**Background**

Builders of packing and assembly machines use compressed air to blow parts off, purge nozzles and shut off small lines. They need a four-station air manifold with two solenoid valves. The other two stations stay closed until the machine grows. Outlets need not be vented.

**Goals**

- Each valve stays shut without current and opens at any supply from 0.05 to 0.6 MPa. Proof pressure is 0.9 MPa.
- No section of a station's air path is smaller than a 3 mm bore.
- A valve can be changed, or a closed station fitted with one, from above with one common hand tool. Neighbours and supply tubes stay in place.
- The works cost is at most EUR 35, fittings included, at 10,000 manifolds a year.

**Constraints**

- The machine plate has two M4 holes, 126 mm apart. Bolts go in from above.
- Only 10 mm is free beyond the right-hand end. Supply arrives at the left in 10 mm tube and goes on to the next machine in another, and the two tubes run in different directions.
- Both end ports are G3/8 (ISO 228), the customers' standard.
- Outlets take 6 mm tube (+/- 0.1 mm) without tools and hold it against a 50 N pull.
- Controller outputs give 24 V DC +/- 10% and at most 0.1 A each. A valve may stay on all day.
- Wiring reaches screw terminals 250 mm from each valve and bears a 25 N pull.
- At most 210 mm long over the fittings, 85 mm above the machine plate, and 700 g.
- Indoors, -10 to 50 °C. The air is dry, oil-free and filtered to 5 microns.

We are a mid-sized pneumatics maker with machining, presses, plastics and rubber moulding, coil winding, welding and assembly. Regular suppliers provide castings, forgings, extrusions, sintered parts, springs, plating, electronics and catalogue parts.

## Design

**What 0.1 A can open**

1. **Main seat: 4 mm bore, 1 mm lift.** The seat has 12.6 mm² and the gap round its edge π × 4 × 1 = 12.6 mm², so both equal a 4 mm bore. At 0.6 MPa the air holds the seat shut with 12.6 × 0.6 = 7.5 N.

2. **The air does the lifting.** A coil pulling the main seat open directly needs 7.5 N across 1 mm. With a 21 mm² pole, F = μ0(NI)²A/2g² asks for 750 ampere-turns before any loss in the iron. The coil chosen below gives 227. At the full 2.4 W it would give about 340, and with the 12 mm of height still free about 450. So the coil opens only a 0.7 mm pilot hole, which empties the chamber behind a diaphragm. A 0.4 mm bleed refills that chamber. The pilot has 0.385 mm² against 0.126 mm², three times the bleed.

3. **The pilot sits beside the main valve.** A pilot hole in the diaphragm's moving centre would save a passage. The armature would then have to follow the 1 mm lift, with a gap of 1.3 mm in place of 0.3 mm and about 1/19 of the pull. The two axes therefore stand 11 mm apart, with the coil over the pilot.

**Four stations between two bolts**

4. **Pitch 29 mm, valves 28 mm wide.** Four stations span 115 mm. The bolts at ±63 mm stand 5.5 mm outside the end valves, which leaves 2 mm beside a 7 mm bolt head. A 33 mm pitch would cover the bolts.

5. **One aluminium bar, 136 x 40 x 28 mm.** It holds about 124 cm³, so 334 g in 6063. Brass would weigh over 1 kg. A cast or moulded bar needs a tool and still needs its threads cut, so cost favours extruded flat. The gallery is 15.25 mm, the tap drill size for G3/8, so one drill serves gallery and ports. It lies 4.5 mm forward of centre and leaves 2.9 mm between port and bolt hole. On the centre line the port would cut into the bolt holes.

6. **Supply from one end.** A fitting at each end would not fit the 10 mm on the right. A bought double swivel elbow takes both 10 mm tubes at the left, and a plug closes the right.

7. **Closed stations get a pressed plate.** A 1.6 mm steel plate with a half-sheared centre grips the same O-ring as a valve and uses the same screw holes. The web round the centre is 0.65 mm thick. At 0.9 MPa it carries 234 N over 37 mm², or 6 MPa in shear. Bending of the web, and of the plate between its two screws, has still to be worked out.

**A valve that opens on little air and closes again**

8. **Diaphragm: silicone, 50 Shore A, with a 0.5 mm fold.** A sliding piston would add seal friction at low pressure. Silicone stays soft at -10 °C, and the oil-free supply allows it. It is cured onto a glass-filled PPS stiffener that carries the bleed. An ear on the rim keeps the bleed at the edge of an inlet opening, where the rising air is meant to refill the back chamber.

9. **Solenoid.** 5,200 turns of 0.09 mm wire give about 550 ohms, 44 mA and 1.05 W. A 430 stainless armature slides in a 304 stainless tube, which keeps air from the coil. The core is welded to the tube's end, so assembly needs no stroke setting. Of the 0.3 mm gap, 0.05 mm is chrome, which stops the armature from sticking. Spring and air hold the pilot with 0.26 + 0.785 × 0.6 = 0.73 N. The pull when hot at 21.6 V is estimated at 1.1 N.

10. **Housing.** Body and cover are glass-filled PBT. Two M3 x 50 screws on one diagonal hold the valve to the bar, and two short ones on the other keep it together when it is lifted off. The M3 screws, those of the blanking plates included, have slotted heads. Their 0.8 mm slot takes the 0.6 x 3.5 mm flat screwdriver that common controller terminals need, and a cross recess would call for a second one.

**Tubes and wires that get pulled**

11. **Outlet cartridge.** Seal, claws and release sleeve sit in an acetal cartridge. A steel clip holds it, pushed in from below and shut in by the bar.

12. **Flying leads.** A plug and cable set would cost more. Each pair of AWG22 leads is moulded into a TPU grommet whose flanges straddle the housing wall, so a pull does not reach the solder. Wire twist ties hold the spare lead. They open by hand, where nylon ties would need cutters.

**Making 10,000 manifolds and 20,000 valves a year**

- Bar: sawn, milled, drilled, tapped, anodised. Drills and taps are standard.
- Body, cover, chamber plate, bobbin, cartridge, stiffener, back ring, sleeve: injection moulded. The bleed is drilled afterwards.
- Grommet: moulded onto its leads.
- Diaphragm, armature pad, tube seal: compression moulded.
- Blanking plate, coil frame, flux plate, clip, claw ring: progressive dies.
- Guide tube: deep-drawn, then ground to length.
- Armature, core, collar: turned. Terminals: headed.
- Springs: coiled with closed ends.
- Bought: elbow, plug with sealing ring, O-rings, screws, washers, lead wire, tape, ties.

**Assembly**

1. Press the terminals into the bobbin, wind, solder and tape.
2. Load the cartridge, push it into the body and snap on the clip.
3. Lay in the diaphragm with its ear in the groove, then the main spring and drain O-ring.
4. Weld core to tube. With the frame upside down, add coil and flux plate and stake them. Add tube, armature, spring, O-ring and chamber plate, and close with two M2 screws.
5. Screw this unit into the body. Set the grommet, solder the leads, fit the cover and test.
6. Fit plug and elbow to the bar, then valves and plates with their O-rings. Test for leaks and tie the leads.

**Check against the brief**

- Shut without current: to be tested, for tightness and for closing against full flow. Springs close both seats.
- Opening at 0.05 MPa: to be tested. Full opening is estimated at about 0.013 MPa. Opening at 0.6 MPa: to be tested hot at 21.6 V, with 1.1 N estimated against 0.73 N.
- Proof 0.9 MPa: to be tested.
- Air path: met, 4.0 mm equivalent at the seat, the narrowest section, against 3 mm.
- Change from above: met with a 0.6 x 3.5 mm flat screwdriver, if the controller's terminals take it too. There are two screws per station, and the blade has 0.2 mm of play in their 0.8 mm slots. The valve's leads must first be freed from the ties, by hand, and from the controller. Terminals with another size or kind of screw need a second tool.
- Bolts and G3/8 ports: met, with 4.5 mm holes 126 mm apart, open from above, and 13 mm of full thread at both ends. Right-hand end: met, the plug stands out 4 mm of 10.
- Supply tubes: met, two 10 mm sockets that swivel separately.
- Outlet tube 6 mm, 50 N: to be tested.
- Current: met, 26.4 V over 485 ohms at -10 °C is 54 mA of 100. All-day heating is to be tested.
- Wiring: reach met, with 300 mm leads for 250 mm. The 25 N pull is to be tested; on one lead alone it puts 0.75 MPa on the grommet's bond.
- Length: met, 136 + 50 + 4 = 190 mm of 210. Height: met, 73 mm over the valves and about 75 mm over the tied spare lead, of 85.
- Mass: met, about 610 g of 700.
- Temperature range: to be tested.
- Cost: not costed. Bought parts and works times must be added up against the EUR 35 before release. Stock flat, one drill for gallery and ports, pressed plates and moulded housings serve it.

Trade-offs, two of them still open:
- Oil mist or silicone grease would swell the diaphragm.
- Closing while the outlet blows freely depends on the bleed's position, and needs an early test. Open: if it fails, the bleed must move or the main spring be stiffer.
- The hot pull has a modest margin, and only by estimate. Open: if it measures short, the coil needs thicker wire, within the 0.1 A.
- At the left port, one screw hole leaves a wall of only 0.9 mm. At 0.9 MPa it carries 0.9 × 8.3 / 0.9 = 8 MPa; 6063-T6 yields at about 160 MPa.

design.py (build123d, millimetres) builds the pieces and their assembly, and ends with product, the parts list, where each made piece names the folder of its shop programs. Part 1 of 2:

FILE: design.py
"""Four-station air manifold with two pilot-operated 2/2 solenoid valves, normally closed, 24 V DC."""
from math import radians, sqrt, tan

from build123d import *


# Bar
BAR_L, BAR_W, BAR_H = 136, 40, 28
PITCH = 29
STATIONS = [(i - 1.5) * PITCH for i in range(4)]
GALLERY_Y, GALLERY_Z = -4.5, BAR_H / 2
GALLERY_D, FEED_D, FEED_Y = 15.25, 8, -3  # the gallery has the ports' tap drill size
PORT_D, PORT_PITCH, PORT_DEPTH = 16.66, 1.337, 17  # G3/8, ISO 228: 13 of full thread, and the tap's lead
BOLT_D, BOLTS = 4.5, [(-63, 9), (63, 9)]  # M4 clearance, ISO 273
SCREW_X, SCREW_Y = 11, 14.5
MOUNT_SCREWS = [(-SCREW_X, -SCREW_Y), (SCREW_X, SCREW_Y)]
COVER_SCREWS = [(SCREW_X, -SCREW_Y), (-SCREW_X, SCREW_Y)]
M3_DRILL, M3_DEPTH, M3_DRILL_DEPTH, M3_CLEAR = 2.5, 10, 11, 3.4  # 8.5 of full thread, and the tap's lead
ST_PILOT, ST_DEPTH, ST_CLEAR, BOSS_D = 1.75, 9.7, 2.5, 4.4  # for 2.2 thread-forming screws

# Blanking plate
BLANK_T, BLANK_R = 1.6, 1.2
SEAL_D, SEAL_DEPTH = 18.2, 0.95  # the recess grips the 16 x 1.25 station O-ring by its outside

# Valve housing; heights count from the top of the bar
VALVE_W, VALVE_L, BODY_H, COVER_H = 28, 35, 23.5, 21.5
WALL, ROOF, DRAFT, EDGE_R, ROUND = 1.5, 1.2, 0.5, 0.7, 0.4
NOTCH_W, NOTCH_L, NOTCH_R = 6.5, 6, 3
MOUNT_NOTCH, COVER_NOTCH = 2.5, 7.5  # depths of the screw recesses
OUTLET_Z, ARCH_W, ARCH_DEPTH = 8.3, 17.5, 1.5
MARK, MARK_PITCH, MARK_Z, MARK_DEPTH = 3.3, 5, 20.2, 0.2  # sunk squares over the arch
TONGUE_W, TONGUE_H = 0.7, 0.8  # on the body's rim, in a rebate of the cover

# Main valve
WEB, DECK = 2, 19  # the body's floor, and the level that the chamber plate lies on
MAIN_Y, PILOT_Y = 5.5, -5.5
INLET_D, CHAMBER_D, RIM_D = 15, 13, 16
SEAT_D, SEAT_Z, LIFT = 4, 12.5, 1
BEAD_W, RIM_H, RIM_SQUEEZE = 1.1, 2, 0.5  # the diaphragm's bead, as clamped
POPPET_D, POPPET_T, DISC_T, VENT_W = 8, 1.5, 1.2, 1.2
FOLD_T, FOLD_R, FOLD_ROOT_R = 0.5, 0.7, 0.2  # silicone of 50 Shore A, which moulds thinner and rolls more easily than nitrile
FOLD = [(3.7, 0.6), (4.6, 0.6), (5.4, 1.8), (6.3, 1.1), (7.4, 1.1)]  # corners of the fold's middle line
KEEPER_D, KEEPER_W, BACKING_Z, BACKING_R = 12.6, 0.5, 2.4, 0.7  # the lip inside the bead, and the face over the fold
BLEED_D, BLEED_PORT_D, BLEED_X = 0.4, 0.8, 3.1
EAR_W, EAR_L = 1.2, 1  # on the diaphragm's bead, in a groove of the body
PLATE_T, GLAND = 2.7, 1.15  # the gland squeezes a 1.5 cord by 23 %
PILOT_D, PILOT_LAND_D, PILOT_SEAT_H, DRAIN_D = 0.7, 1, 0.6, 1.6
PILOT_ROOM_D, TRANSFER_D, TRANSFER_Y = 13.8, 1.6, -1  # the room grips the 11 x 1.5 O-ring
DRAIN_SEAL_D, DRAIN_GLAND = 4, 0.75  # for the 2 x 1 O-ring
PILOT_SCREW_X, PILOT_SCREW_Y, BOSS_NECK = 9.7, 3.8, 3.2  # round the diaphragm
PILOT_SCREWS = [(i * PILOT_SCREW_X, MAIN_Y + j * PILOT_SCREW_Y) for j in (-1, 1) for i in (-1, 1)]
FLANGE_SCREWS, M2_D, M2_CLEAR = [(-5.2, -13), (5.2, -13)], 2, 2.2  # from below, ahead of the pilot O-ring

# Solenoid
IRON_T, FLUX_PLAY = 1.6, 0.25
FRAME_W, FRAME_H, FRAME_GAP, FRAME_R, FRAME_COLLAR = 9, 18.5, 17.6, 0.8, 1.6
TAB_W, TAB_PLAY, STAKE_W, STAKE_H = 4, 0.1, 5.4, 0.8
GUIDE_D, GUIDE_WALL, GUIDE_FLANGE, GUIDE_R, GUIDE_HOLE, GUIDE_SINK = 6.4, 0.15, 15, 0.4, 6.5, 7.1
BOBBIN_D, BARREL_D, FOOT_T, FLANGE_T, END_PLAY = 17.2, 8.3, 1, 1.1, 0.2
WINDING_D, TAPE_T, WIRE_SLOT_W, WIRE_SLOT_DEPTH = 16.1, 0.1, 1, 0.3
TERMINAL_D, TERMINAL_L, TERMINAL_HEAD, TERMINAL_HEAD_H = 1.2, 8, 2, 0.6
TERMINAL_PITCH, TERMINAL_DEPTH, LUG_W, LUG_T, LUG_END = 5, 4, 8, 2.8, 10
TERMINAL_GRIP = 0.01  # the knurl's crests bite 0.1 a side deeper
ARMATURE_D, ARMATURE_L, POCKET_D, POCKET_DEPTH = 6, 10, 3, 5
PAD_D, PAD_T, PAD_KEY_D, PAD_KEY_T = 3.5, 1.5, 4.2, 0.8
POLE_D, POLE_L, CORE_SHOULDER, CORE_L, STUD_D, STUD_HOLE = 6.08, 2.5, 8.4, 12, 4.4, 4.5
STROKE, POLE_COAT = 0.3, 0.05  # chrome on the armature's pole takes its share of the stroke; this gap lets it drop
BREAK = 0.2  # chamfer on turned edges
MAIN_SPRING = {"wire": 0.2, "outer": 3, "active_coils": 5, "free_length": 5.3,
               "fitted_length": DECK - SEAT_Z - POPPET_T - DISC_T}
ARMATURE_SPRING = {"wire": 0.25, "outer": 2.7, "active_coils": 8, "free_length": 6.2,
                   "fitted_length": POCKET_DEPTH + STROKE}
FLUX_Z = DECK + PLATE_T
COIL_Z, GUIDE_Z = FLUX_Z + IRON_T, FLUX_Z - GUIDE_WALL
ARMATURE_Z = GUIDE_Z - GLAND + PILOT_SEAT_H
CORE_Z = ARMATURE_Z + ARMATURE_L + STROKE
GUIDE_L = CORE_Z + POLE_L - GUIDE_Z
BOBBIN_H = FRAME_H - END_PLAY
WINDOW_TOP = BOBBIN_H - FLANGE_T
LUG_Z = WINDOW_TOP + 0.1
TERMINALS = [Location((LUG_END, side * TERMINAL_PITCH / 2, LUG_Z + LUG_T / 2), (0, 90, 0)) for side in (1, -1)]

# Push-in outlet for 6 mm tube; levels count outward from the valve's front
TUBE_BORE, TUBE_DEPTH = 6.25, 16.5
CARTRIDGE_D, CARTRIDGE_FRONT = 16, 6
SLEEVE_D, SLEEVE_FRONT, SLEEVE_T, RELEASE = 11.6, 8.5, 1.4, 0.6
MOUTH_D, SOCKET_D, SOCKET_END, NECK_D, NOSE_AT = 13.3, 12.5, -9.4, 10.2, -7
ENTRY_ANGLE, ENTRY_W, NOSE_LEAD, NOSE_R = 20, 0.4, 0.7, 0.3  # lead-ins for the O-ring, ISO 3601-2
O_RING_AT = NOSE_AT - 0.8  # fitting and air push it to the nose's shoulder
CLIP_W, CLIP_TOP, CLIP_T, CLIP_AT, PLAY = 15.4, 3.8, 1, -4.5, 0.3
CLIP_MOUTH, CLIP_BOW, CLIP_JAW, CLIP_LEAD, PICK_X = 9.7, 1.5, 2.8, 25, 4.3
COLLAR_D, COLLAR_BORE, COLLAR_RECESS, COLLAR_GRIP = 11.5, 8.2, 9, 0.05
COLLAR_BARB, COLLAR_BARB_AT = 0.25, 4.1
SLEEVE_BARREL, BARB, SLEEVE_NOSE = 8, 0.3, 0.95
LIP_AT, BACK_RING_AT, CLAW_AT, BARB_AT, RING_D = -3.4, 0.2, 2.6, 3.9, 11.2
GATE_FLAT_Y = RING_D / 2 - 0.5  # on the back ring's rim
LIP_SEAT_D, LIP_ROOM, LIP_BORE, LIP_Z = 9.2, 2, 5.5, 1.2
CLAWS, CLAW_T, CLAW_W, CLAW_TIP, CLAW_L, CLAW_ANGLE = 6, 0.1, 2.6, 1.4, 3, 55
CLAW_ROOT, CLAW_R, CLAW_RING_BORE = 4.9, 0.4, 10.3
CARTRIDGE_BACK, CARTRIDGE_END = PLAY - ARCH_DEPTH, SOCKET_END + PLAY
CLIP_FOOT, SLOT_T = 0.2 - OUTLET_Z, CLIP_T + PLAY
SLOT_Y, SLOT_TOP = -VALVE_L / 2 - CLIP_AT + SLOT_T / 2, OUTLET_Z + CLIP_TOP + PLAY
COLLAR_BACK, COLLAR_FRONT = CLAW_AT + CLAW_T, SLEEVE_FRONT - SLEEVE_T - RELEASE

# Double swivel elbow, R3/8 (ISO 7), for 10 mm tube; levels count from the bar's end
HEX_AF, HEX_AT, HEX_H = 21, 3.5, 6
SWIVEL_D, SWIVEL_L, BRANCH_D, BRANCH_L, DROOP = 21, 19.5, 18.5, 27, 8
STEM_D, STEM_BORE, INLET_TUBE = 15, 10, 10
SWIVELS = [HEX_AT + HEX_H + (i + 0.5) * SWIVEL_L for i in (0, 1)]
STEM_END = SWIVELS[-1] + SWIVEL_L / 2
PLUG_RING_T, WASHER_T = 1, 1

# Flying leads: AWG22 in PVC for 105 C (UL 1569), a red and a black one moulded into each grommet
LEAD_D, COIL_AMPS = 1.55, 0.044
LEAD_L, LEAD_INSIDE = 300, 22  # from the grommet's middle to the free end, and to the terminal
LEAD_PITCH, GROMMET_W, GROMMET_H, GROMMET_LIP, GROMMET_NOSE = 3, 7, 4, 1.5, 3
GROMMET_TAPER, GROMMET_SQUEEZE = 3, 0.2  # the cover's notch slides onto the neck and presses it on the body's rim
TAILS = [("start", 0, 40, 3.8), ("finish", -TERMINAL_PITCH / 2, 0, 3.5)]  # the winding's ends: offset, angle, free length
TAIL_AT, LEAD_AT = 2, 3.4  # where winding and lead are soldered to a terminal, from the bobbin's lug
TIES = [((-6, 30, 40.5), (3, 0, -1), 60), ((0, 30, 38.5), (3, 0, -1), 225),  # place, way of the strands, angle of the twist
        ((-30, 33, 50), (1, 0, -1), 60)]

SLOPE = tan(radians(DRAFT))
UP = (Align.CENTER, Align.CENTER, Align.MIN)
DOWN = (Align.CENTER, Align.CENTER, Align.MAX)
OUTLET = Location((0, -VALVE_L / 2, OUTLET_Z), (90, 0, 0))


def turned(*points):
    """The solid of an outline of (radius, z) points about the z axis."""
    with BuildPart() as solid:
        with BuildSketch(Plane.XZ):
            Polygon(*points, align=None)
        revolve(axis=Axis.Z)
    return solid.part


def post(d, root, tip):
    """A drafted boss or core pin, d across at its tip."""
    return turned((0, root), (d / 2 + abs(tip - root) * SLOPE, root), (d / 2, tip), (0, tip))


def ring(outer, bore, height):
    with BuildPart() as solid:
        Cylinder(outer / 2, height, align=UP)
        Hole(bore / 2)
    return solid.part


def lead_in(bore):
    """The cone at a bore's mouth that eases an O-ring or a tube in."""
    depth = ENTRY_W / tan(radians(ENTRY_ANGLE))
    return turned((0, 0), (bore / 2 + ENTRY_W, 0), (bore / 2, -depth), (0, -depth))


def drafted(sketch, root, tip, rounded=False):
    """A sketch drawn at the level root and extruded, narrowing, to the level tip."""
    with BuildPart() as solid:
        base = Plane((0, 0, root), z_dir=(0, 0, tip - root))
        extrude(Pos(0, 0, root) * sketch, abs(tip - root), base.z_dir)
        draft(solid.faces().filter_by(Axis.Z, reverse=True), base, DRAFT)
        if rounded:
            fillet(solid.edges().group_by(Axis(base.origin, base.z_dir))[-1], ROUND)
    return solid.part


def room(wall, corner_w=NOTCH_L, corner_l=NOTCH_L, corner_r=NOTCH_R):
    """The plan of the housing's inside, between its four screw bosses."""
    with BuildSketch() as plan:
        Rectangle(VALVE_W - 2 * wall, VALVE_L - 2 * wall)
        with GridLocations(VALVE_W, VALVE_L, 2, 2):
            RectangleRounded(2 * corner_w, 2 * corner_l, corner_r, mode=Mode.SUBTRACT)
        fillet([v for axis in (Axis.X, Axis.Y) for end in (0, -1) for v in plan.vertices().group_by(axis)[end]], EDGE_R)
    return plan.sketch


def tongue(play=0):
    """Four strips along the inner edge of the seam; with play, the rebate that takes them."""
    with BuildPart() as strips:
        for angle, across, along in ((0, VALVE_W, VALVE_L), (90, VALVE_L, VALVE_W)):
            with PolarLocations(across / 2 - WALL + TONGUE_W / 2, 2, angle):
                Box(TONGUE_W + 2 * play, along - 2 * (NOTCH_L + 1 - play), TONGUE_H + play, align=UP)
    return strips.part


def grommet_notch():
    """Over the seam at the back: open downward in the cover, and a gap in the body's tongue."""
    flare = 2 * GROMMET_H * tan(radians(GROMMET_TAPER))
    with BuildPart() as notch:
        with BuildSketch(), Locations((0, (VALVE_L - WALL) / 2)):
            Rectangle(GROMMET_W + flare, WALL + 2 * flare)
        extrude(amount=GROMMET_H - GROMMET_SQUEEZE, taper=GROMMET_TAPER)
        fillet(notch.edges().filter_by(Axis.Y).group_by(Axis.Z)[-1], ROUND)
    return notch.part


def make_bar():
    with BuildPart() as bar:
        Box(BAR_L, BAR_W, BAR_H, align=UP)
        with Locations(*[Location((side * BAR_L / 2, GALLERY_Y, GALLERY_Z), (0, side * 90, 0)) for side in (-1, 1)]):
            Hole(GALLERY_D / 2, BAR_L / 2)
            CounterSinkHole(PORT_D / 2, PORT_D / 2 + BREAK, PORT_DEPTH, 90)
        with Locations(*[(x, 0, BAR_H) for x in STATIONS]):
            with Locations((0, FEED_Y)):
                Hole(FEED_D / 2, BAR_H - GALLERY_Z)
            with Locations(*MOUNT_SCREWS):
                Hole(M3_DRILL / 2, M3_DRILL_DEPTH)
                CounterSinkHole(1.5, 1.5 + BREAK, M3_DEPTH, 90)
        with Locations(*BOLTS):
            Hole(BOLT_D / 2)
    return bar.part


def make_blanking_plate():
    with BuildPart() as plate:
        with BuildSketch():
            RectangleRounded(VALVE_W, BAR_W, BLANK_R)
            with Locations(*MOUNT_SCREWS):
                Circle(M3_CLEAR / 2, mode=Mode.SUBTRACT)
        extrude(amount=BLANK_T)
        Cylinder(SEAL_D / 2, BLANK_T + SEAL_DEPTH, align=UP)  # half-sheared: the O-ring lies under the boss
        fillet(plate.edges().group_by(Axis.Z)[-1], ROUND)
        Cylinder(SEAL_D / 2, SEAL_DEPTH, align=UP, mode=Mode.SUBTRACT)
    return plate.part


def outlet_core(outside=1):
    """What is hollowed out of the body from its front: arch, marks, cartridge socket and outlet passage."""
    with BuildPart() as core:
        with BuildSketch(Plane.XY.offset(-ARCH_DEPTH)):
            Circle(ARCH_W / 2)
            Rectangle(ARCH_W, OUTLET_Z + 1, align=(Align.CENTER, Align.MAX))
        extrude(amount=ARCH_DEPTH + outside)
        with Locations((0, MARK_Z - OUTLET_Z, -MARK_DEPTH)), GridLocations(MARK_PITCH, 0, 2, 1):
            Box(MARK, MARK, MARK_DEPTH + outside, align=UP)
        add(post(SOCKET_D, 0, SOCKET_END))
        add(post(MOUTH_D, 0, CLIP_AT - WALL))  # wide enough for the O-ring to pass the clip's slot untouched
        with Locations((0, 0, CLIP_AT - WALL)):
            add(lead_in(SOCKET_D))
        add(post(SEAT_D + 0.2, SOCKET_END, -VALVE_L / 2 - MAIN_Y - SEAT_D / 2 - 0.1))
    return OUTLET * core.part


def clip_slot():
    """Open to the underside only, with two pockets from which a pick draws the clip."""
    with BuildSketch() as plan:
        with Locations((0, SLOT_Y)):
            Rectangle(CLIP_W + 2 * (NECK_D - CLIP_MOUTH), SLOT_T + 0.2)  # with room for the jaws to spread
    with BuildPart() as slot:
        add(drafted(plan.sketch, 0, SLOT_TOP))
        with Locations((-PICK_X, SLOT_Y - 1), (PICK_X, SLOT_Y - 1)):
            add(post(2.2, 0, OUTLET_Z - CLIP_JAW))
    return slot.part


def make_valve_body():
    socket, pipe, hood, arch = SOCKET_D / 2 + WALL, SEAT_D / 2 + WALL, MOUTH_D / 2 + WALL, ARCH_W / 2 + 1
    pipe_end = -VALVE_L / 2 - MAIN_Y - pipe - 0.2
    outline = RectangleRounded(VALVE_W, VALVE_L, EDGE_R)
    clip_wall = Pos(0, SLOT_Y - 1) * Rectangle(ARCH_W + WALL, SLOT_T + 2 * WALL + 2)
    screw_ribs = [Pos(0, MAIN_Y - PILOT_SCREW_Y) * Rectangle(VALVE_W - WALL, BOSS_NECK),
                  Pos(0, MAIN_Y + PILOT_SCREW_Y + WALL / 2) * Rectangle(VALVE_W - WALL, BOSS_NECK + WALL)]
    ear_wall = Pos(RIM_D / 2, MAIN_Y) * Rectangle(2 * (EAR_L + WALL), 2 * PILOT_SCREW_Y)
    ear_groove = Pos(RIM_D / 2, MAIN_Y) * Rectangle(2 * EAR_L + PLAY, EAR_W + PLAY)
    with BuildPart() as body:
        add(drafted(outline, BODY_H, 0))
        add(drafted(room(WALL), BODY_H, OUTLET_Z + WEB / 2, rounded=True), mode=Mode.SUBTRACT)
        add(drafted(room(WALL + BODY_H * SLOPE), 0, OUTLET_Z - WEB / 2, rounded=True), mode=Mode.SUBTRACT)
        with Locations((0, 0, BODY_H)):
            add(tongue())
            add(grommet_notch(), mode=Mode.SUBTRACT)
        for tip in (0, SLOT_TOP + WALL):
            add(drafted(clip_wall, OUTLET_Z, tip))
        with Locations(OUTLET):  # this hood shuts the arch and the clip's slot off from the coil
            add(turned((0, -1), (arch, -1), (arch, -ARCH_DEPTH - 1.1), (hood, -ARCH_DEPTH - WALL),
                       (hood, CLIP_AT - 2.3), (0, CLIP_AT - 3.3)))
        split(bisect_by=Plane.XY)
        for rib in (*screw_ribs, ear_wall):
            add(drafted(rib, OUTLET_Z, DECK))
        with Locations(*PILOT_SCREWS):
            add(post(BOSS_D, OUTLET_Z, DECK))

        # The inlet rises from below and the ring chamber sinks from above; air passes where they overlap
        for tip in (0, OUTLET_Z + WEB):
            add(post(SEAL_D + 2.5, OUTLET_Z, tip))
        with Locations((0, MAIN_Y)):
            for tip in (OUTLET_Z - WEB, DECK):
                add(post(RIM_D + 2.4, OUTLET_Z, tip))
        with Locations((0, PILOT_Y)):
            add(post(DRAIN_SEAL_D + 2, OUTLET_Z, DECK))
        add(post(INLET_D, 0, OUTLET_Z), mode=Mode.SUBTRACT)
        with Locations((0, MAIN_Y)):
            add(post(CHAMBER_D, DECK, OUTLET_Z), mode=Mode.SUBTRACT)
            add(post(RIM_D, DECK, SEAT_Z), mode=Mode.SUBTRACT)
        add(drafted(ear_groove, DECK, SEAT_Z), mode=Mode.SUBTRACT)

        # The outlet pipe runs from the main seat to the cartridge socket
        with Locations(OUTLET):
            add(turned((0, CLIP_AT), (socket, CLIP_AT), (socket, SOCKET_END - 1), (pipe, SOCKET_END - WALL),
                       (pipe, pipe_end + 0.2), (0, pipe_end)))
        with Locations((0, MAIN_Y)):
            add(turned((0, OUTLET_Z), (3.3, OUTLET_Z), (3.2, SEAT_Z - 0.8), (SEAT_D / 2 + 0.5, SEAT_Z), (0, SEAT_Z)))
            add(post(SEAT_D, SEAT_Z, OUTLET_Z), mode=Mode.SUBTRACT)
        add(outlet_core(), mode=Mode.SUBTRACT)
        add(clip_slot(), mode=Mode.SUBTRACT)

        # Station seal, pilot drain and screw holes
        Cylinder(SEAL_D / 2, SEAL_DEPTH, align=UP, mode=Mode.SUBTRACT)
        with Locations((0, PILOT_Y)):
            add(post(DRAIN_D, DECK, OUTLET_Z), mode=Mode.SUBTRACT)
            add(post(DRAIN_SEAL_D, DECK, DECK - DRAIN_GLAND), mode=Mode.SUBTRACT)
        with Locations(*MOUNT_SCREWS):
            for mouth in (0, BODY_H):
                add(post(M3_CLEAR, mouth, OUTLET_Z), mode=Mode.SUBTRACT)
        with Locations(*COVER_SCREWS):
            add(post(M3_CLEAR, 0, BODY_H - ST_DEPTH - 1), mode=Mode.SUBTRACT)
        for screws, top in ((COVER_SCREWS, BODY_H), (PILOT_SCREWS, DECK)):
            with Locations(*screws):
                add(post(ST_PILOT, top, top - ST_DEPTH), mode=Mode.SUBTRACT)
    return body.part


def make_cover():
    outline = RectangleRounded(VALVE_W, VALVE_L, EDGE_R)
    notch = RectangleRounded(2 * NOTCH_W, 2 * NOTCH_L, NOTCH_R)
    with BuildPart() as cover:
        add(drafted(outline, 0, COVER_H, rounded=True))
        for side in (-1, 1):
            with Locations((side * VALVE_W / 2, side * VALVE_L / 2)):
                add(drafted(notch, COVER_H, COVER_H - MOUNT_NOTCH), mode=Mode.SUBTRACT)
            with Locations((side * VALVE_W / 2, -side * VALVE_L / 2)):
                add(drafted(notch, COVER_H, COVER_H - COVER_NOTCH), mode=Mode.SUBTRACT)
        add(drafted(room(WALL), 0, COVER_H - COVER_NOTCH - WALL), mode=Mode.SUBTRACT)
        add(drafted(room(WALL, NOTCH_W + 1.1, NOTCH_L + 1.1, NOTCH_R + 1.1), 0, COVER_H - ROOF, rounded=True), mode=Mode.SUBTRACT)
        add(tongue(play=0.1), mode=Mode.SUBTRACT)
        with Locations(*MOUNT_SCREWS):
            add(post(M3_CLEAR, 0, COVER_H - MOUNT_NOTCH), mode=Mode.SUBTRACT)
        with Locations(*COVER_SCREWS):
            add(post(ST_CLEAR, 0, COVER_H - COVER_NOTCH), mode=Mode.SUBTRACT)
        add(grommet_notch(), mode=Mode.SUBTRACT)
    return cover.part


def lead_pair(length):
    """Two straight leads along y, as they lie in the grommet."""
    with BuildPart() as leads:
        with GridLocations(LEAD_PITCH, 0, 2, 1):
            Cylinder(LEAD_D / 2, length, rotation=(90, 0, 0))
    return leads.part


def make_grommet():  # bonded to both leads; its flanges straddle the wall and take pull, push and twist
    half, flange_y = GROMMET_H / 2, WALL + 0.05
    neck, flange = Rectangle(GROMMET_W, 2 * flange_y), RectangleRounded(GROMMET_W + 2 * GROMMET_LIP, WALL, 0.5)
    with BuildPart() as grommet:
        for way in (-1, 1):
            add(drafted(neck, 0, way * half, rounded=True))
            add(drafted(Pos(0, flange_y) * flange, 0, way * (half + GROMMET_LIP), rounded=True))
        for tip in (-half, half + GROMMET_LIP):  # the inner flange ends over the flux plate, so it fits one way up only
            add(drafted(Pos(0, -flange_y) * flange, 0, tip, rounded=True))
        with BuildSketch(Plane.XZ.offset(-flange_y)):  # this nose eases the leads' bend
            SlotCenterToCenter(LEAD_PITCH, GROMMET_H)
        extrude(amount=-GROMMET_NOSE, taper=10)
        add(lead_pair(VALVE_L), mode=Mode.SUBTRACT)
    return grommet.part


def make_diaphragm():
    with BuildPart() as diaphragm:
        with BuildSketch(Plane.XZ) as section:
            with BuildLine():  # the fold arches toward the back chamber, as the air presses it, and rolls as the centre lifts
                FilletPolyline(*FOLD, radius=FOLD_R)
                offset(amount=FOLD_T / 2)
            make_face()
            Rectangle(POPPET_D / 2, POPPET_T, align=Align.MIN)  # sealing face
            with Locations(((RIM_D - BEAD_W) / 2, (RIM_H + RIM_SQUEEZE) / 2)):
                SlotOverall(RIM_H + RIM_SQUEEZE, BEAD_W, rotation=90)
            for r, z in ((POPPET_D / 2, FOLD[0][1]), (RIM_D / 2 - BEAD_W, FOLD[-1][1])):
                fillet(section.vertices().sort_by_distance((r, z))[:2], FOLD_ROOT_R)
        revolve(axis=Axis.Z)
        with Locations((RIM_D / 2, 0, (RIM_H + RIM_SQUEEZE) / 2)):  # this ear keeps the bleed over the rising inlet air, which shuts the valve
            Box(2 * EAR_L, EAR_W, EAR_W)
        with Locations((BLEED_X, 0)):
            Hole(BLEED_PORT_D / 2)
    return diaphragm.part


def make_stiffener(drilled=True):  # it runs in the chamber plate, whose roof ends its lift
    height = DECK - SEAT_Z - POPPET_T - LIFT
    with BuildPart() as stiffener:
        add(post(POPPET_D - 2 * height * SLOPE, 0, height))
        chamfer(stiffener.edges().group_by(Axis.Z)[-1], ROUND)
        with Locations((0, 0, DISC_T)):  # spring pocket, and a slot that keeps the bleed open at full lift
            Cylinder(MAIN_SPRING["outer"] / 2 + 0.2, height, align=UP, mode=Mode.SUBTRACT)
            Box(POPPET_D, VENT_W, height, align=UP, mode=Mode.SUBTRACT)
        if drilled:
            with Locations((BLEED_X, 0)):
                Hole(BLEED_D / 2)
    return stiffener.part


def make_chamber_plate():
    clamp, backing = SEAT_Z + RIM_H - DECK, SEAT_Z + BACKING_Z - DECK
    bore, keeper, outer, knee = (POPPET_D + PLAY) / 2, KEEPER_D / 2, RIM_D / 2 - 0.1, backing - BACKING_R
    vent = Pos(0, 1) * Rectangle(VENT_W, 2 * (1.1 + KEEPER_W))
    with BuildPart() as plate:
        with BuildSketch():
            with Locations((0, (MAIN_Y + PILOT_Y) / 2)):
                SlotCenterToCenter(MAIN_Y - PILOT_Y, RIM_D + 1, rotation=90)
            for x, y in (PILOT_SCREWS + FLANGE_SCREWS)[1::2]:
                SlotCenterPoint((0, y), (x, y), BOSS_D - 0.2)
        extrude(amount=PLATE_T)
        with BuildSketch(Plane.XZ.offset(-MAIN_Y)):  # this ring clamps and keeps the bead, backs the lifted fold and guides the stiffener
            with BuildLine():
                Polyline((keeper - BACKING_R, backing), (bore, backing), (bore + backing * SLOPE, 0), (outer - clamp * SLOPE, 0),
                         (outer, clamp), (keeper + KEEPER_W, clamp), (keeper + KEEPER_W, knee))
                TangentArc((keeper + KEEPER_W, knee), (keeper, knee), tangent=(0, -1))
                TangentArc((keeper, knee), (keeper - BACKING_R, backing), tangent=(0, 1))
            make_face()
        revolve(axis=Axis((0, MAIN_Y, 0), (0, 0, 1)))
        with Locations((0, MAIN_Y - keeper)):  # a groove and a hole join the back chamber to the pilot
            add(drafted(vent, clamp - 1, 0), mode=Mode.SUBTRACT)
        with Locations((0, TRANSFER_Y, PLATE_T)):
            Hole(TRANSFER_D / 2, PLATE_T)
        with Locations((0, PILOT_Y, PLATE_T)):  # the guide tube's flange lies in the step, on the O-ring
            CounterBoreHole(PILOT_ROOM_D / 2, GUIDE_FLANGE / 2 + 0.05, GUIDE_WALL, GUIDE_WALL + GLAND)
        with Locations((0, PILOT_Y, ARMATURE_Z - DECK)):
            Cone(1.6, PILOT_LAND_D / 2, PILOT_SEAT_H, align=DOWN)
        with Locations((0, PILOT_Y)):
            Cylinder(DRAIN_D / 2, 0.6, align=UP, mode=Mode.SUBTRACT)
            Hole(PILOT_D / 2)
        for screws, d in ((PILOT_SCREWS, ST_CLEAR), (FLANGE_SCREWS, M2_CLEAR)):
            with Locations(*screws):
                Hole(d / 2)
    return plate.part


def make_armature():
    with BuildPart() as armature:
        Cylinder(ARMATURE_D / 2, ARMATURE_L, align=UP)
        chamfer(armature.edges().filter_by(GeomType.CIRCLE), BREAK)
        add(make_pad(), mode=Mode.SUBTRACT)
        with Locations((0, 0, ARMATURE_L)):
            Hole(POCKET_D / 2, POCKET_DEPTH)
    return armature.part


def make_pad():
    with BuildPart() as pad:
        Cylinder(PAD_D / 2, PAD_T, align=UP)
        with Locations((0, 0, PAD_T)):  # keyed in an undercut of the armature
            Cylinder(PAD_KEY_D / 2, PAD_KEY_T, align=DOWN)
    return pad.part


def make_guide_tube():  # it keeps the air from the coil, and its ground length fixes the stroke
    with BuildPart() as tube:
        with BuildSketch(Plane.XZ):
            with BuildLine():
                FilletPolyline((GUIDE_FLANGE / 2, GUIDE_WALL), (GUIDE_D / 2, GUIDE_WALL), (GUIDE_D / 2, GUIDE_L), radius=GUIDE_R)
                offset(amount=GUIDE_WALL, side=Side.LEFT)
            make_face()
        revolve(axis=Axis.Z)
    return tube.part


def make_core():  # its shoulder is laser-welded to the guide tube's end; its stud floats in the frame
    with BuildPart() as core:
        Cylinder(POLE_D / 2, POLE_L, align=UP)
        with Locations((0, 0, POLE_L)):
            Cylinder(GUIDE_D / 2, CORE_SHOULDER - POLE_L, align=UP)
        Cylinder(STUD_D / 2, CORE_L, align=UP)
        chamfer(core.edges().group_by(Axis.Z)[0], BREAK)
        chamfer(core.edges().group_by(Axis.Z)[-1], 2 * BREAK)
    return core.part


def make_bobbin():
    r, barrel, lug_x = BOBBIN_D / 2, BARREL_D / 2, FRAME_W / 2 + 0.3
    with BuildPart() as bobbin:
        add(turned((0, 0), (r, 0), (r, FOOT_T - 0.1), (barrel, FOOT_T), (barrel, WINDOW_TOP), (r, LUG_Z),
                   (r, BOBBIN_H - END_PLAY), (r - FRAME_R, BOBBIN_H), (0, BOBBIN_H)))
        with BuildSketch(Plane((lug_x, 0, LUG_Z))):  # the terminal lug meets the frame's edge and keeps the bobbin from turning
            RectangleRounded(LUG_END - lug_x, LUG_W, ROUND, align=(Align.MIN, Align.CENTER))
        extrude(amount=LUG_T)
        with Locations((barrel, 0, WINDOW_TOP)):  # the start of the wire runs in this slot, clear of the layers
            Box(LUG_END, WIRE_SLOT_W, WIRE_SLOT_DEPTH, align=(Align.MIN, Align.CENTER, Align.MIN), mode=Mode.SUBTRACT)
        for mouth in (0, BOBBIN_H):
            add(post(GUIDE_HOLE, mouth, BOBBIN_H / 2), mode=Mode.SUBTRACT)
        with Locations(*TERMINALS):  # the pins stand out beside the winding space, so they go in before the wire
            Hole((TERMINAL_D - TERMINAL_GRIP) / 2, TERMINAL_DEPTH)
    return bobbin.part


def make_winding():
    return ring(WINDING_D, BARREL_D, WINDOW_TOP - FOOT_T)


def make_terminal():
    with BuildPart() as terminal:
        Cylinder(TERMINAL_D / 2, TERMINAL_L, align=DOWN)
        Cylinder(TERMINAL_HEAD / 2, TERMINAL_HEAD_H, align=UP)
    return terminal.part


def make_flux_plate():
    with BuildPart() as plate:
        with BuildSketch():
            add(room(WALL + FLUX_PLAY, NOTCH_L + FLUX_PLAY, NOTCH_L + FLUX_PLAY, NOTCH_R + FLUX_PLAY))
        extrude(amount=IRON_T)
        with Locations(Location((0, PILOT_Y, 0), (180, 0, 0))):
            CounterSinkHole(GUIDE_HOLE / 2, GUIDE_SINK / 2, counter_sink_angle=90)
        with Locations((0, PILOT_Y)), GridLocations(FRAME_GAP + IRON_T, 0, 2, 1):
            Box(IRON_T + TAB_PLAY, TAB_W + TAB_PLAY, IRON_T, align=UP, mode=Mode.SUBTRACT)
        for screws, d in ((PILOT_SCREWS, ST_CLEAR), (FLANGE_SCREWS, M2_D)):
            with Locations(*screws):
                Hole(d / 2)
    return plate.part


def make_coil_frame(staked=True):  # its shoulders stand on the flux plate and take the staking; the bobbin has end play
    with BuildPart() as frame:
        with BuildSketch(Plane.XZ) as section:
            Rectangle(FRAME_GAP + 2 * IRON_T, FRAME_H + IRON_T, align=(Align.CENTER, Align.MIN))
            Rectangle(FRAME_GAP, FRAME_H, align=(Align.CENTER, Align.MIN), mode=Mode.SUBTRACT)
            fillet(section.vertices().group_by(Axis.Y)[1], FRAME_R)
            fillet(section.vertices().group_by(Axis.Y)[-1], FRAME_R + IRON_T)
        extrude(amount=FRAME_W / 2, both=True)
        with Locations((0, 0, FRAME_H)):  # an extruded collar leads the flux into the core
            Cylinder((STUD_HOLE + IRON_T) / 2, FRAME_COLLAR, align=DOWN)
        Hole(STUD_HOLE / 2)
        with GridLocations(FRAME_GAP + IRON_T, 0, 2, 1):  # the tabs pass through the flux plate and are spread under it
            Box(IRON_T, TAB_W, 2 * IRON_T)
            with Locations((0, 0, -IRON_T)):
                width = STAKE_W if staked else TAB_W
                Box(IRON_T, width, STAKE_H * STAKE_W / width, align=DOWN)
    return frame.part


def make_main_spring():
    return coil_spring(**MAIN_SPRING)


def make_armature_spring():
    return coil_spring(**ARMATURE_SPRING)


def coil_spring(wire, outer, fitted_length, **_):
    return ring(outer, outer - 2 * wire, fitted_length)


def collar_barb(d):
    """The barb's outline on a seat of diameter d: a long ramp, a land and a back of 45 degrees."""
    r = d / 2
    return [(r, COLLAR_BARB_AT - 1), (r + COLLAR_BARB, COLLAR_BARB_AT - 0.2), (r + COLLAR_BARB, COLLAR_BARB_AT), (r, COLLAR_BARB_AT + COLLAR_BARB)]


def make_cartridge():
    tip, land_end = (NECK_D / 2 - NOSE_LEAD * tan(radians(ENTRY_ANGLE)), CARTRIDGE_END), (NECK_D / 2, CARTRIDGE_END + NOSE_LEAD)
    with BuildPart() as cartridge:
        add(post(CARTRIDGE_D, CARTRIDGE_BACK, CARTRIDGE_FRONT))
        fillet(cartridge.edges().group_by(Axis.Z)[-1], 1)
        with BuildSketch(Plane.XZ) as nose:  # it carries the O-ring, which slides on over a rounded lead-in
            Polygon((0, 0), (0, CARTRIDGE_END), tip, land_end, (NECK_D / 2, 0), align=None)
            fillet([nose.vertices().sort_by_distance(corner)[0] for corner in (tip, land_end)], NOSE_R)
        revolve(axis=Axis.Z)
        Cylinder(SOCKET_D / 2 - 0.1, -NOSE_AT, align=DOWN)
        Cylinder(MOUTH_D / 2 - 0.1, -CLIP_AT, align=DOWN)
        with Locations((0, 0, CLIP_AT - CLIP_T)):  # clip groove
            add(ring(CARTRIDGE_D, NECK_D, SLOT_T), mode=Mode.SUBTRACT)
        with Locations((0, 0, CARTRIDGE_FRONT)):
            Hole((COLLAR_D - COLLAR_GRIP) / 2, CARTRIDGE_FRONT - BACK_RING_AT)
        add(turned(*collar_barb(COLLAR_D - COLLAR_GRIP), (0, COLLAR_BARB_AT), (0, CLAW_AT)), mode=Mode.SUBTRACT)
        add(post(LIP_SEAT_D, BACK_RING_AT, LIP_AT), mode=Mode.SUBTRACT)
        add(post(TUBE_BORE, 0, SLEEVE_FRONT - TUBE_DEPTH), mode=Mode.SUBTRACT)
        with Locations((0, 0, LIP_AT)):
            add(lead_in(TUBE_BORE), mode=Mode.SUBTRACT)
        Hole(SEAT_D / 2 + 0.2)
    return cartridge.part


def make_tube_seal():  # the back ring squeezes its heel; its lip closes on the tube
    outer, lip, top = LIP_SEAT_D / 2 + 0.05, LIP_BORE / 2, LIP_ROOM + 0.4
    heel = outer - 0.8
    return turned((heel, 0), (outer, 0), (outer, top), (heel, top), (heel, LIP_ROOM), (lip, LIP_Z + 0.3), (lip, LIP_Z), (heel, LIP_Z))


def make_back_ring():  # its cone leads the tube into the seal
    bore, nose, foot = TUBE_BORE / 2, LIP_SEAT_D / 2 - 0.1, LIP_AT + LIP_ROOM
    with BuildPart() as back_ring:
        add(turned((bore, foot), (nose, foot), (nose, BACK_RING_AT), (RING_D / 2, BACK_RING_AT), (RING_D / 2, CLAW_AT),
                   (CLAW_ROOT - 0.1, CLAW_AT), (nose - 0.8, BACK_RING_AT), (nose - 0.85, foot + 1), (bore, foot + 0.2)))
        split(bisect_by=Plane.XZ.offset(-GATE_FLAT_Y))  # this flat keeps the gate's vestige off the cartridge's bore
    return back_ring.part


def make_claw_ring():
    with BuildPart() as claw:
        with BuildSketch(Plane.YZ.offset(CLAW_ROOT)):
            Rectangle(CLAW_W, CLAW_T, align=(Align.CENTER, Align.MIN))
        extrude(amount=0.4)
        root = claw.faces().sort_by(Axis.X)[0]
        bend = Axis((CLAW_ROOT, 0, -CLAW_R), (0, -1, 0))
        revolve(root, bend, CLAW_ANGLE)
        knee = root.rotate(bend, CLAW_ANGLE)
        with BuildSketch(Plane(knee.center(), (0, 1, 0), knee.normal_at()).offset(CLAW_L)) as tip:
            Rectangle(CLAW_TIP, CLAW_T)
        loft([knee, tip.sketch.face()])
    with BuildPart() as claw_ring:
        add(ring(RING_D, CLAW_RING_BORE, CLAW_T))
        with PolarLocations(0, CLAWS):
            add(claw.part)
    return claw_ring.part


def make_collar():  # its barb snaps into the cartridge's groove; its chamfer leads the sleeve's barb in
    r, bore, recess = COLLAR_D / 2, COLLAR_BORE / 2, COLLAR_RECESS / 2
    with BuildPart() as collar:
        add(turned((recess, COLLAR_BACK), (RING_D / 2, COLLAR_BACK), *collar_barb(COLLAR_D), (r, COLLAR_FRONT),
                   (bore, COLLAR_FRONT), (bore, BARB_AT), (recess, BARB_AT)))
        chamfer(collar.edges().group_by(Axis.Z)[-1], BREAK)
    return collar.part


def make_release_sleeve():
    bore, barrel, flange = TUBE_BORE / 2, SLEEVE_BARREL / 2, SLEEVE_FRONT - SLEEVE_T
    nose = [(bore, SLEEVE_NOSE), (bore + 0.3, SLEEVE_NOSE), (barrel, CLAW_AT - 0.4)]  # it rests on the claws
    with BuildPart() as sleeve:
        add(turned(*nose, (barrel + BARB, BARB_AT - 0.4), (barrel + BARB, BARB_AT), (barrel, BARB_AT), (barrel, flange),
                   (SLEEVE_D / 2, flange), (SLEEVE_D / 2, SLEEVE_FRONT), (bore, SLEEVE_FRONT)))
        fillet(sleeve.edges().group_by(Axis.Z)[-1], 0.3)
    return sleeve.part


def make_clip():  # a slender bow lets its two jaws snap over the cartridge's neck
    with BuildPart() as clip:
        with BuildSketch() as plan:
            with Locations((0, CLIP_FOOT)):
                RectangleRounded(CLIP_W, CLIP_TOP - CLIP_FOOT, 1, align=(Align.CENTER, Align.MIN))
            with Locations((0, -CLIP_JAW)):
                RectangleRounded(CLIP_W - 2 * CLIP_BOW, -CLIP_FOOT - CLIP_BOW - CLIP_JAW, 1, align=(Align.CENTER, Align.MAX), mode=Mode.SUBTRACT)
            Circle(NECK_D / 2 + 0.05, mode=Mode.SUBTRACT)
            catch = sqrt((NECK_D / 2 + 0.05) ** 2 - (CLIP_MOUTH / 2) ** 2)
            with Locations((0, catch)):
                Trapezoid(CLIP_MOUTH + 2 * CLIP_TOP * tan(radians(CLIP_LEAD)), CLIP_TOP, 90 + CLIP_LEAD, align=(Align.CENTER, Align.MIN), mode=Mode.SUBTRACT)
            fillet([plan.vertices().sort_by_distance((side * x, y))[0] for side in (-1, 1)
                    for x, y in ((PICK_X, -CLIP_JAW), (CLIP_MOUTH / 2, catch), (NECK_D / 2, CLIP_TOP))], 0.5)
        extrude(amount=CLIP_T)
    return clip.part


# Bought parts; the elbow's own seals and claws are left undrawn, and its taper thread is drawn parallel
def make_elbow_stem():
    with BuildPart() as stem:
        with BuildSketch(Plane.XY.offset(HEX_AT)):
            RegularPolygon(HEX_AF / 2, 6, major_radius=False)
        extrude(amount=HEX_H)
        add(turned((0, HEX_AT), (HEX_AF / 2 - 0.2, HEX_AT), (HEX_AF / 2 + 5, HEX_AT + HEX_H / 2),
                   (HEX_AF / 2 - 0.2, HEX_AT + HEX_H), (0, HEX_AT + HEX_H)), mode=Mode.INTERSECT)
        add(turned((0, -7), (PORT_D / 2 - 0.8, -7), (PORT_D / 2, -6.2), (PORT_D / 2, HEX_AT), (STEM_D / 2, HEX_AT),
                   (STEM_D / 2, STEM_END), (0, STEM_END)))
        Hole(STEM_BORE / 2)
        with Locations(*[Location((0, 0, z), (0, 90, 0)) for z in SWIVELS]):
            Hole(3.5)
    return stem.part


def make_elbow_cap():
    return turned((0, -4), (STEM_BORE / 2, -4), (STEM_BORE / 2, 0), (9.2, 0), (9.2, 1), (8.7, 1.5), (0, 1.5))


def make_elbow_body():
    with BuildPart() as body:
        Cylinder(SWIVEL_D / 2, SWIVEL_L - 0.05)
        chamfer(body.edges().filter_by(GeomType.CIRCLE), BREAK)
        with Locations(Location((BRANCH_L, 0, 0), (0, 90, 0))):
            Cylinder(BRANCH_D / 2, BRANCH_L, align=DOWN)
            CounterBoreHole(INLET_TUBE / 2 + 0.1, INLET_TUBE / 2 + 1, 6, 17)
            Hole(3.5, BRANCH_L)
        Hole(STEM_D / 2 + 0.02)
        Cylinder(STEM_D / 2 + 1.2, 9, mode=Mode.SUBTRACT)  # ring space round the stem
    return body.part


def make_elbow_sleeve():
    with BuildPart() as sleeve:
        with Locations((0, 0, 1)):
            Cylinder(BRANCH_D / 2 - 0.4, 1.5, align=UP)
            Cylinder(INLET_TUBE / 2 + 0.95, 5.5, align=DOWN)
        chamfer(sleeve.edges().group_by(Axis.Z)[-1], 0.3)
        Hole(INLET_TUBE / 2 + 0.1)
    return sleeve.part


def make_plug():  # DIN 908, G3/8
    with BuildPart() as plug:
        Cylinder(11, 3, align=UP)
        Cylinder(PORT_D / 2, 12, align=DOWN)
        ends = plug.edges().group_by(Axis.Z)
        chamfer(ends[0] + ends[-1], 0.6)
        with BuildSketch(Plane.XY.offset(3)):
            RegularPolygon(4, 6, major_radius=False)
        extrude(amount=-7.5, mode=Mode.SUBTRACT)
    return plug.part


def make_screw(d, length, head_d, head_h, slot=0):
    """A pan head screw with a slot of this width, or else with a cross recess."""
    with BuildPart() as screw:
        Cylinder(head_d / 2, head_h, align=UP)
        fillet(screw.edges().group_by(Axis.Z)[-1], 0.55 * head_h)
        Cylinder(d / 2, length, align=DOWN)
        chamfer(screw.edges().group_by(Axis.Z)[0], 0.35)
        if slot:
            with Locations((0, 0, head_h)):
                Box(head_d, slot, 0.4 * head_h, align=DOWN, mode=Mode.SUBTRACT)
        else:
            with BuildSketch(Plane.XZ, Plane.YZ):
                Polygon((-0.3 * head_d, head_h), (0, 0.2 * head_h), (0.3 * head_d, head_h), align=None)
            extrude(amount=0.12 * d, both=True, mode=Mode.SUBTRACT)
    return screw.part


def make_spring_washer():  # DIN 7980, M3
    with BuildPart() as washer:
        add(ring(5.6, 3.4, WASHER_T))
        with Locations(Location((2.8, 0, WASHER_T / 2), (30, 0, 0))):
            Box(2.8, 0.2, 4, mode=Mode.SUBTRACT)
    return washer.part


def make_o_ring(bore, cord):
    with BuildPart() as o_ring:
        Torus((bore + cord) / 2, cord / 2)
    return o_ring.part


def make_cable_tie(bundle):  # its ends are twisted together by hand; the twist is drawn as a plain rod
    with BuildPart() as tie:
        with Locations(Location((bundle / 2 + 0.5, 0, 0), (0, 90, 0))):
            Cylinder(1.5, 9, align=UP)
        Cylinder(bundle / 2 + 1, 2.5)
        Hole(bundle / 2)
    return tie.part


if __name__ == "__main__":
    stations = [Pos(x, 0, BAR_H) for x in STATIONS]
    valves, blanks = stations[:2], stations[2:]
    mains = [v * Pos(0, MAIN_Y) for v in valves]
    pilots = [v * Pos(0, PILOT_Y) for v in valves]
    coils = [p * Location((0, 0, COIL_Z), (0, 0, 90)) for p in pilots]
    outlets = [v * OUTLET for v in valves]
    grommets = [v * Pos(0, (VALVE_L - WALL) / 2, BODY_H + GROMMET_H / 2) for v in valves]
    left = Plane((-BAR_L / 2, GALLERY_Y, GALLERY_Z), (0, 1, 0), (-1, 0, 0)).location
    right = Location((BAR_L / 2, GALLERY_Y, GALLERY_Z), (0, 90, 0))
    swivels = [left * Location((0, 0, z), (0, 0, DROOP)) for z in SWIVELS]
    inlets = [s * Location((BRANCH_L, 0, 0), (0, 90, 0)) for s in swivels]
    bundles = [Plane(place, (0, 1, 0), way).location for place, way, _ in TIES]
    ties = [bundle * Rot(0, 0, head) for bundle, (*_, head) in zip(bundles, TIES)]

    def put(piece, places, z=0, spots=((0, 0),)):
        return [place * Pos(x, y, z) * piece for place in places for x, y in spots]

    assembly = Compound(children=[
        Location() * make_bar(),  # Bar-1
        *put(make_o_ring(16, 1.25), stations, SEAL_DEPTH / 2),  # Station O-ring
        *put(make_blanking_plate(), blanks),  # Blanking plate
        *put(make_spring_washer(), blanks, BLANK_T, MOUNT_SCREWS),  # Spring washer
        *put(make_screw(3, 8, 5.6, 1.8, slot=0.8), blanks, BLANK_T + WASHER_T, MOUNT_SCREWS),  # Plate screw
        *put(make_valve_body(), valves),  # Valve body
        *put(make_cover(), valves, BODY_H),  # Cover
        *put(make_screw(3, 50, 5.6, 1.8, slot=0.8), valves, BODY_H + COVER_H - MOUNT_NOTCH, MOUNT_SCREWS),  # Mounting screw
        *put(make_screw(2.2, 22, 4.2, 1.8), valves, BODY_H + COVER_H - COVER_NOTCH, COVER_SCREWS),  # Cover screw
        *put(make_grommet(), grommets),  # Grommet
        *put(make_diaphragm(), mains, SEAT_Z),  # Diaphragm
        *put(make_stiffener(), mains, SEAT_Z + POPPET_T),  # Stiffener
        *put(make_main_spring(), mains, SEAT_Z + POPPET_T + DISC_T),  # Main spring
        *put(make_o_ring(2, 1), pilots, DECK - DRAIN_GLAND / 2),  # Drain O-ring
        *put(make_chamber_plate(), valves, DECK),  # Chamber plate
        *put(make_o_ring(11, 1.5), pilots, GUIDE_Z - GLAND / 2),  # Pilot O-ring
        *put(make_flux_plate(), valves, FLUX_Z),  # Flux plate
        *put(make_screw(2.2, 13, 4.2, 1.8), valves, COIL_Z, PILOT_SCREWS),  # Pilot screw
        *put(make_screw(M2_D, 4, 4, 1.6), [v * Location((x, y, DECK), (180, 0, 0)) for v in valves for x, y in FLANGE_SCREWS]),  # Flange screw
        *put(make_guide_tube(), pilots, GUIDE_Z),  # Guide tube
        *put(make_armature(), pilots, ARMATURE_Z),  # Armature
        *put(make_pad(), pilots, ARMATURE_Z),  # Pad
        *put(make_armature_spring(), pilots, ARMATURE_Z + ARMATURE_L - POCKET_DEPTH),  # Armature spring
        *put(make_bobbin(), coils),  # Bobbin
        *put(make_winding(), coils, FOOT_T),  # Winding
        *put(ring(WINDING_D + 2 * TAPE_T, WINDING_D, WINDOW_TOP - FOOT_T), coils, FOOT_T),  # Coil tape
        *put(make_terminal(), [c * t for c in coils for t in TERMINALS], TERMINAL_L - TERMINAL_DEPTH),  # Terminal
        *put(make_core(), pilots, CORE_Z),  # Core
        *put(make_coil_frame(), pilots, COIL_Z),  # Coil frame
        *put(make_cartridge(), outlets),  # Cartridge
        *put(make_o_ring(10, 1.5), outlets, O_RING_AT),  # Cartridge O-ring
        *put(make_tube_seal(), outlets, LIP_AT),  # Tube seal
        *put(make_back_ring(), outlets),  # Back ring
        *put(make_claw_ring(), outlets, CLAW_AT),  # Claw ring
        *put(make_collar(), outlets),  # Collar
        *put(make_release_sleeve(), outlets),  # Release sleeve
        *put(make_clip(), outlets, CLIP_AT - CLIP_T),  # Clip
        left * Rot(0, 0, 30) * make_elbow_stem(),  # Elbow stem-1
        left * Pos(0, 0, STEM_END) * make_elbow_cap(),  # Elbow cap-1
        *put(make_elbow_body(), swivels),  # Elbow body
        *put(make_elbow_sleeve(), inlets),  # Elbow sleeve
        right * ring(21, 17, PLUG_RING_T),  # Sealing ring-1
        right * Pos(0, 0, PLUG_RING_T) * make_plug(),  # Plug-1
        *put(make_cable_tie(3 * LEAD_D), ties),  # Cable tie
    ])

    def made(name, material, finish, **more):
        return {name: {"folder": name.lower().replace(" ", "_"), "material": material, "finish": finish, **more}}

    def pipe_thread(start, end):
        return [{"male": True, "d": PORT_D, "pitch": PORT_PITCH, "from": [0, 0, start], "to": [0, 0, end]}]

    elbow = "push-in double swivel elbow R3/8 with thread sealant, 2 x 10 mm tube, 10 bar"

    def at(place, x=0, y=0, z=0):
        return list((place * Pos(x, y, z)).position)

    def soldered(n, pole, along, toward):
        """A wire's end, wrapped round a terminal and soldered; it leaves toward a point."""
        pin = (coils[n - 1] * TERMINALS[pole] * Pos(0, 0, along)).position
        out = (Vector(toward) - pin).normalized()
        return {"on": f"Terminal-{2 * n - 1 + pole}", "by": "solder", "at": list(pin + out * TERMINAL_D / 2), "out": list(out)}

    def coil_ends(n):
        """The winding's own 0.09 enamelled wire: its start comes out of the bobbin's slot and its finish off the last layer, both under the lug."""
        ends, runs, wires = {}, [], []
        for pole, (name, y, turn, length) in enumerate(TAILS):
            tail = coils[n - 1] * Location((sqrt(WINDING_D ** 2 / 4 - y ** 2), y, WINDOW_TOP - 0.2), (0, 0, turn))
            ends[name] = {"on": f"Winding-{n}", "by": "lead", "at": at(tail), "out": list(Plane(tail).x_dir)}
            ends[f"{name} pin"] = soldered(n, pole, TAIL_AT, at(tail, 2.7))
            runs.append([name, length, f"{name} pin"])
            wires.append([f"SOL{n}{'+-'[pole]}", f"{name}.1", f"{name} pin.1", "AWG39 orange", COIL_AMPS])
        return {"name": f"Coil ends {n}", "after": f"Winding-{n}", "ends": ends, "runs": runs, "wires": wires}

    def tied(slot, *numbers):
        """A strand's way through these cable ties. Each grips six: five lie round the middle one, whose route names the tie."""
        return [at(bundles[k - 1] * Rot(0, 0, 72 * slot - 18), LEAD_D, 0, z) for k in numbers for z in (-1.5, 1.5)]

    def dressed(route, places):
        """A lead that is bent by hand into a smooth curve through the points and the named places of its route."""
        via, points, rest = [route[0]], [], LEAD_L
        for stop in route[1:]:
            if isinstance(stop, str):
                first, last = places[via[-1]], places[stop]
                curve = Edge.make_spline([first["at"], *points, last["at"]], [first["along"], last["along"]], scale=False)
                length, steps = rest if stop == route[-1] else round(curve.length, 1), round(curve.length / 3)
                via += [length, *[list(curve @ (k / steps)) for k in range(1, steps)], stop]
                points, rest = [], rest - length
            else:
                points.append(stop)
        return {"via": via, "dressed": True}

    def leads(n, *routes):
        """A valve's pair, from its terminals down to the grommet and out to the free ends that go to the controller."""
        ends, runs, wires = {}, [], []
        holds = {f"tie {k}": {"by": f"Cable tie-{k}", "at": at(tie), "along": list(Plane(tie).z_dir), "after": f"Cable tie-{k}"}
                 for k, tie in enumerate(ties, 1) if any(f"tie {k}" in route for route in routes)}
        for pole, (colour, (*route, tip)) in enumerate(zip(("red", "black"), routes)):
            pin, grip, end = (f"{colour} {place}" for place in ("pin", "grommet", "end"))
            bore = grommets[n - 1] * Pos((pole - 0.5) * LEAD_PITCH, 0)
            ends[pin] = soldered(n, pole, LEAD_AT, at(coils[n - 1] * TERMINALS[pole], 1, 0, LEAD_AT))
            ends[end] = {"by": "open", "at": tip, "out": list(-onward)}
            holds[grip] = {"by": f"Grommet-{n}", "at": at(bore), "along": behind}
            route = [grip, at(bore, y=GROMMET_NOSE), at(bore, y=GROMMET_NOSE + 2), *route, end]
            runs += [[pin, LEAD_INSIDE, grip], dressed(route, holds | {end: {"at": tip, "along": onward}})]
            wires.append([f"SOL{n}{'+-'[pole]}", f"{pin}.1", f"{end}.1", f"AWG22 {colour}", COIL_AMPS])
        return {"name": f"Leads {n}", "after": f"Grommet-{n}", "ends": ends, "holds": holds, "runs": runs, "wires": wires}

    def loop(y):
        """Spare lead that hangs behind the bar and returns to the ties."""
        return [(x, y, z) for x, z in ((45, 17), (47, 11), (43, 5), (20, 3), (-18, 6), (-28, 20))]

    def step(way, travel, *copies):
        return {"put": list(copies), "from": way, "travel": travel}

    def valve_steps(n):
        def one(name, way=above, travel=30):
            return step(way, travel, f"{name}-{n}")

        def several(name, count, way=above, travel=30):
            return step(way, travel, *[f"{name}-{count * (n - 1) + i + 1}" for i in range(count)])

        def group(name, first, *steps):
            return {"group": f"{name}-{n}", "steps": [{"put": [f"{first}-{n}"]}, *steps]}

        def in_place(name, how):
            return {"put": [f"{name}-{n}"], "in_place": how}

        return [
            group("outlet", "Cartridge", *[one(name, front) for name in ("Tube seal", "Back ring", "Claw ring", "Collar", "Release sleeve")],
                  one("Cartridge O-ring", behind)),
            group("poppet", "Stiffener", one("Diaphragm", below)),  # diaphragm and pad are cured on in their moulds
            group("plunger", "Armature", one("Pad", below), one("Armature spring")),
            group("core tube", "Guide tube", one("Core")),
            group("coil", "Bobbin", several("Terminal", 2, behind), in_place("Winding", "wound"), in_place("Coil tape", "wound")),
            group("pilot seat", "Chamber plate", one("Pilot O-ring")),
            # The solenoid is built on its head, so each piece lies where it is put until the flange screws shut it
            group("solenoid", "Coil frame", *[one(name, below) for name in ("@coil", "Flux plate", "@core tube", "@plunger", "@pilot seat")],
                  several("Flange screw", 2, below)),
            group("valve", "Valve body", one("@outlet", front), one("Clip", below), one("@poppet"), one("Main spring"), one("Drain O-ring"),
                  one("@solenoid"), several("Pilot screw", 4), one("Grommet"),  # it comes on its leads, which are soldered while the valve is open
                  one("Cover"), several("Cover screw", 2, travel=35), one("Station O-ring", below)),
            one("@valve"), several("Mounting screw", 2, travel=55)]

    above, below, front, behind = [0, 0, 1], [0, 0, -1], [0, -1, 0], [0, 1, 0]
    leftward, rightward = [-1, 0, 0], [1, 0, 0]
    branch, onward = Plane(inlets[0]).z_dir, Vector(2, 0, -1).normalized()
    both = (1, 2)
    product = {
        "name": "Solenoid valve manifold",
        "yearly": 10000,
        "pieces": {
            **made("Bar", "aluminium 6063-T6", "#dcd8d2 anodised aluminium"),
            **made("Blanking plate", "steel DC01", "#d3d0b4 zinc steel"),
            **made("Valve body", "PBT-GF30", "#dcd6d0 plastic"),
            **made("Cover", "PBT-GF30", "#d9ceb9 plastic"),
            **made("Grommet", "TPU", "black rubber"),
            **made("Diaphragm", "silicone", "black rubber"),
            **made("Stiffener", "PPS-GF40", "#8a7355 plastic"),
            **made("Main spring", "stainless steel 304", "stainless steel"),
            **made("Chamber plate", "PBT-GF30", "#dcd6d0 plastic"),
            **made("Flux plate", "structural steel S355", "zinc steel"),
            **made("Guide tube", "stainless steel 304", "stainless steel"),
            **made("Armature", "stainless steel 430", "stainless steel"),
            **made("Pad", "rubber NBR", "black rubber"),
            **made("Armature spring", "stainless steel 304", "stainless steel"),
            **made("Bobbin", "PBT-GF30 V0", "black plastic"),
            **made("Winding", "copper winding", "copper"),
            **made("Terminal", "brass C260", "tin"),
            **made("Core", "stainless steel 430", "stainless steel"),
            **made("Coil frame", "steel DC01", "zinc steel", set=True),
            **made("Cartridge", "acetal (POM)", "#e8e2da plastic"),
            **made("Tube seal", "rubber NBR", "black rubber"),
            **made("Back ring", "acetal (POM)", "white plastic"),
            **made("Claw ring", "stainless spring steel 301", "stainless steel", flexible=True),
            **made("Collar", "brass C360", "nickel"),
            **made("Release sleeve", "acetal (POM)", "#dcc878 plastic"),
            **made("Clip", "stainless spring steel 301", "stainless steel"),
            "Station O-ring": {"bought": "ORING 16x1.25", "material": "rubber NBR"},
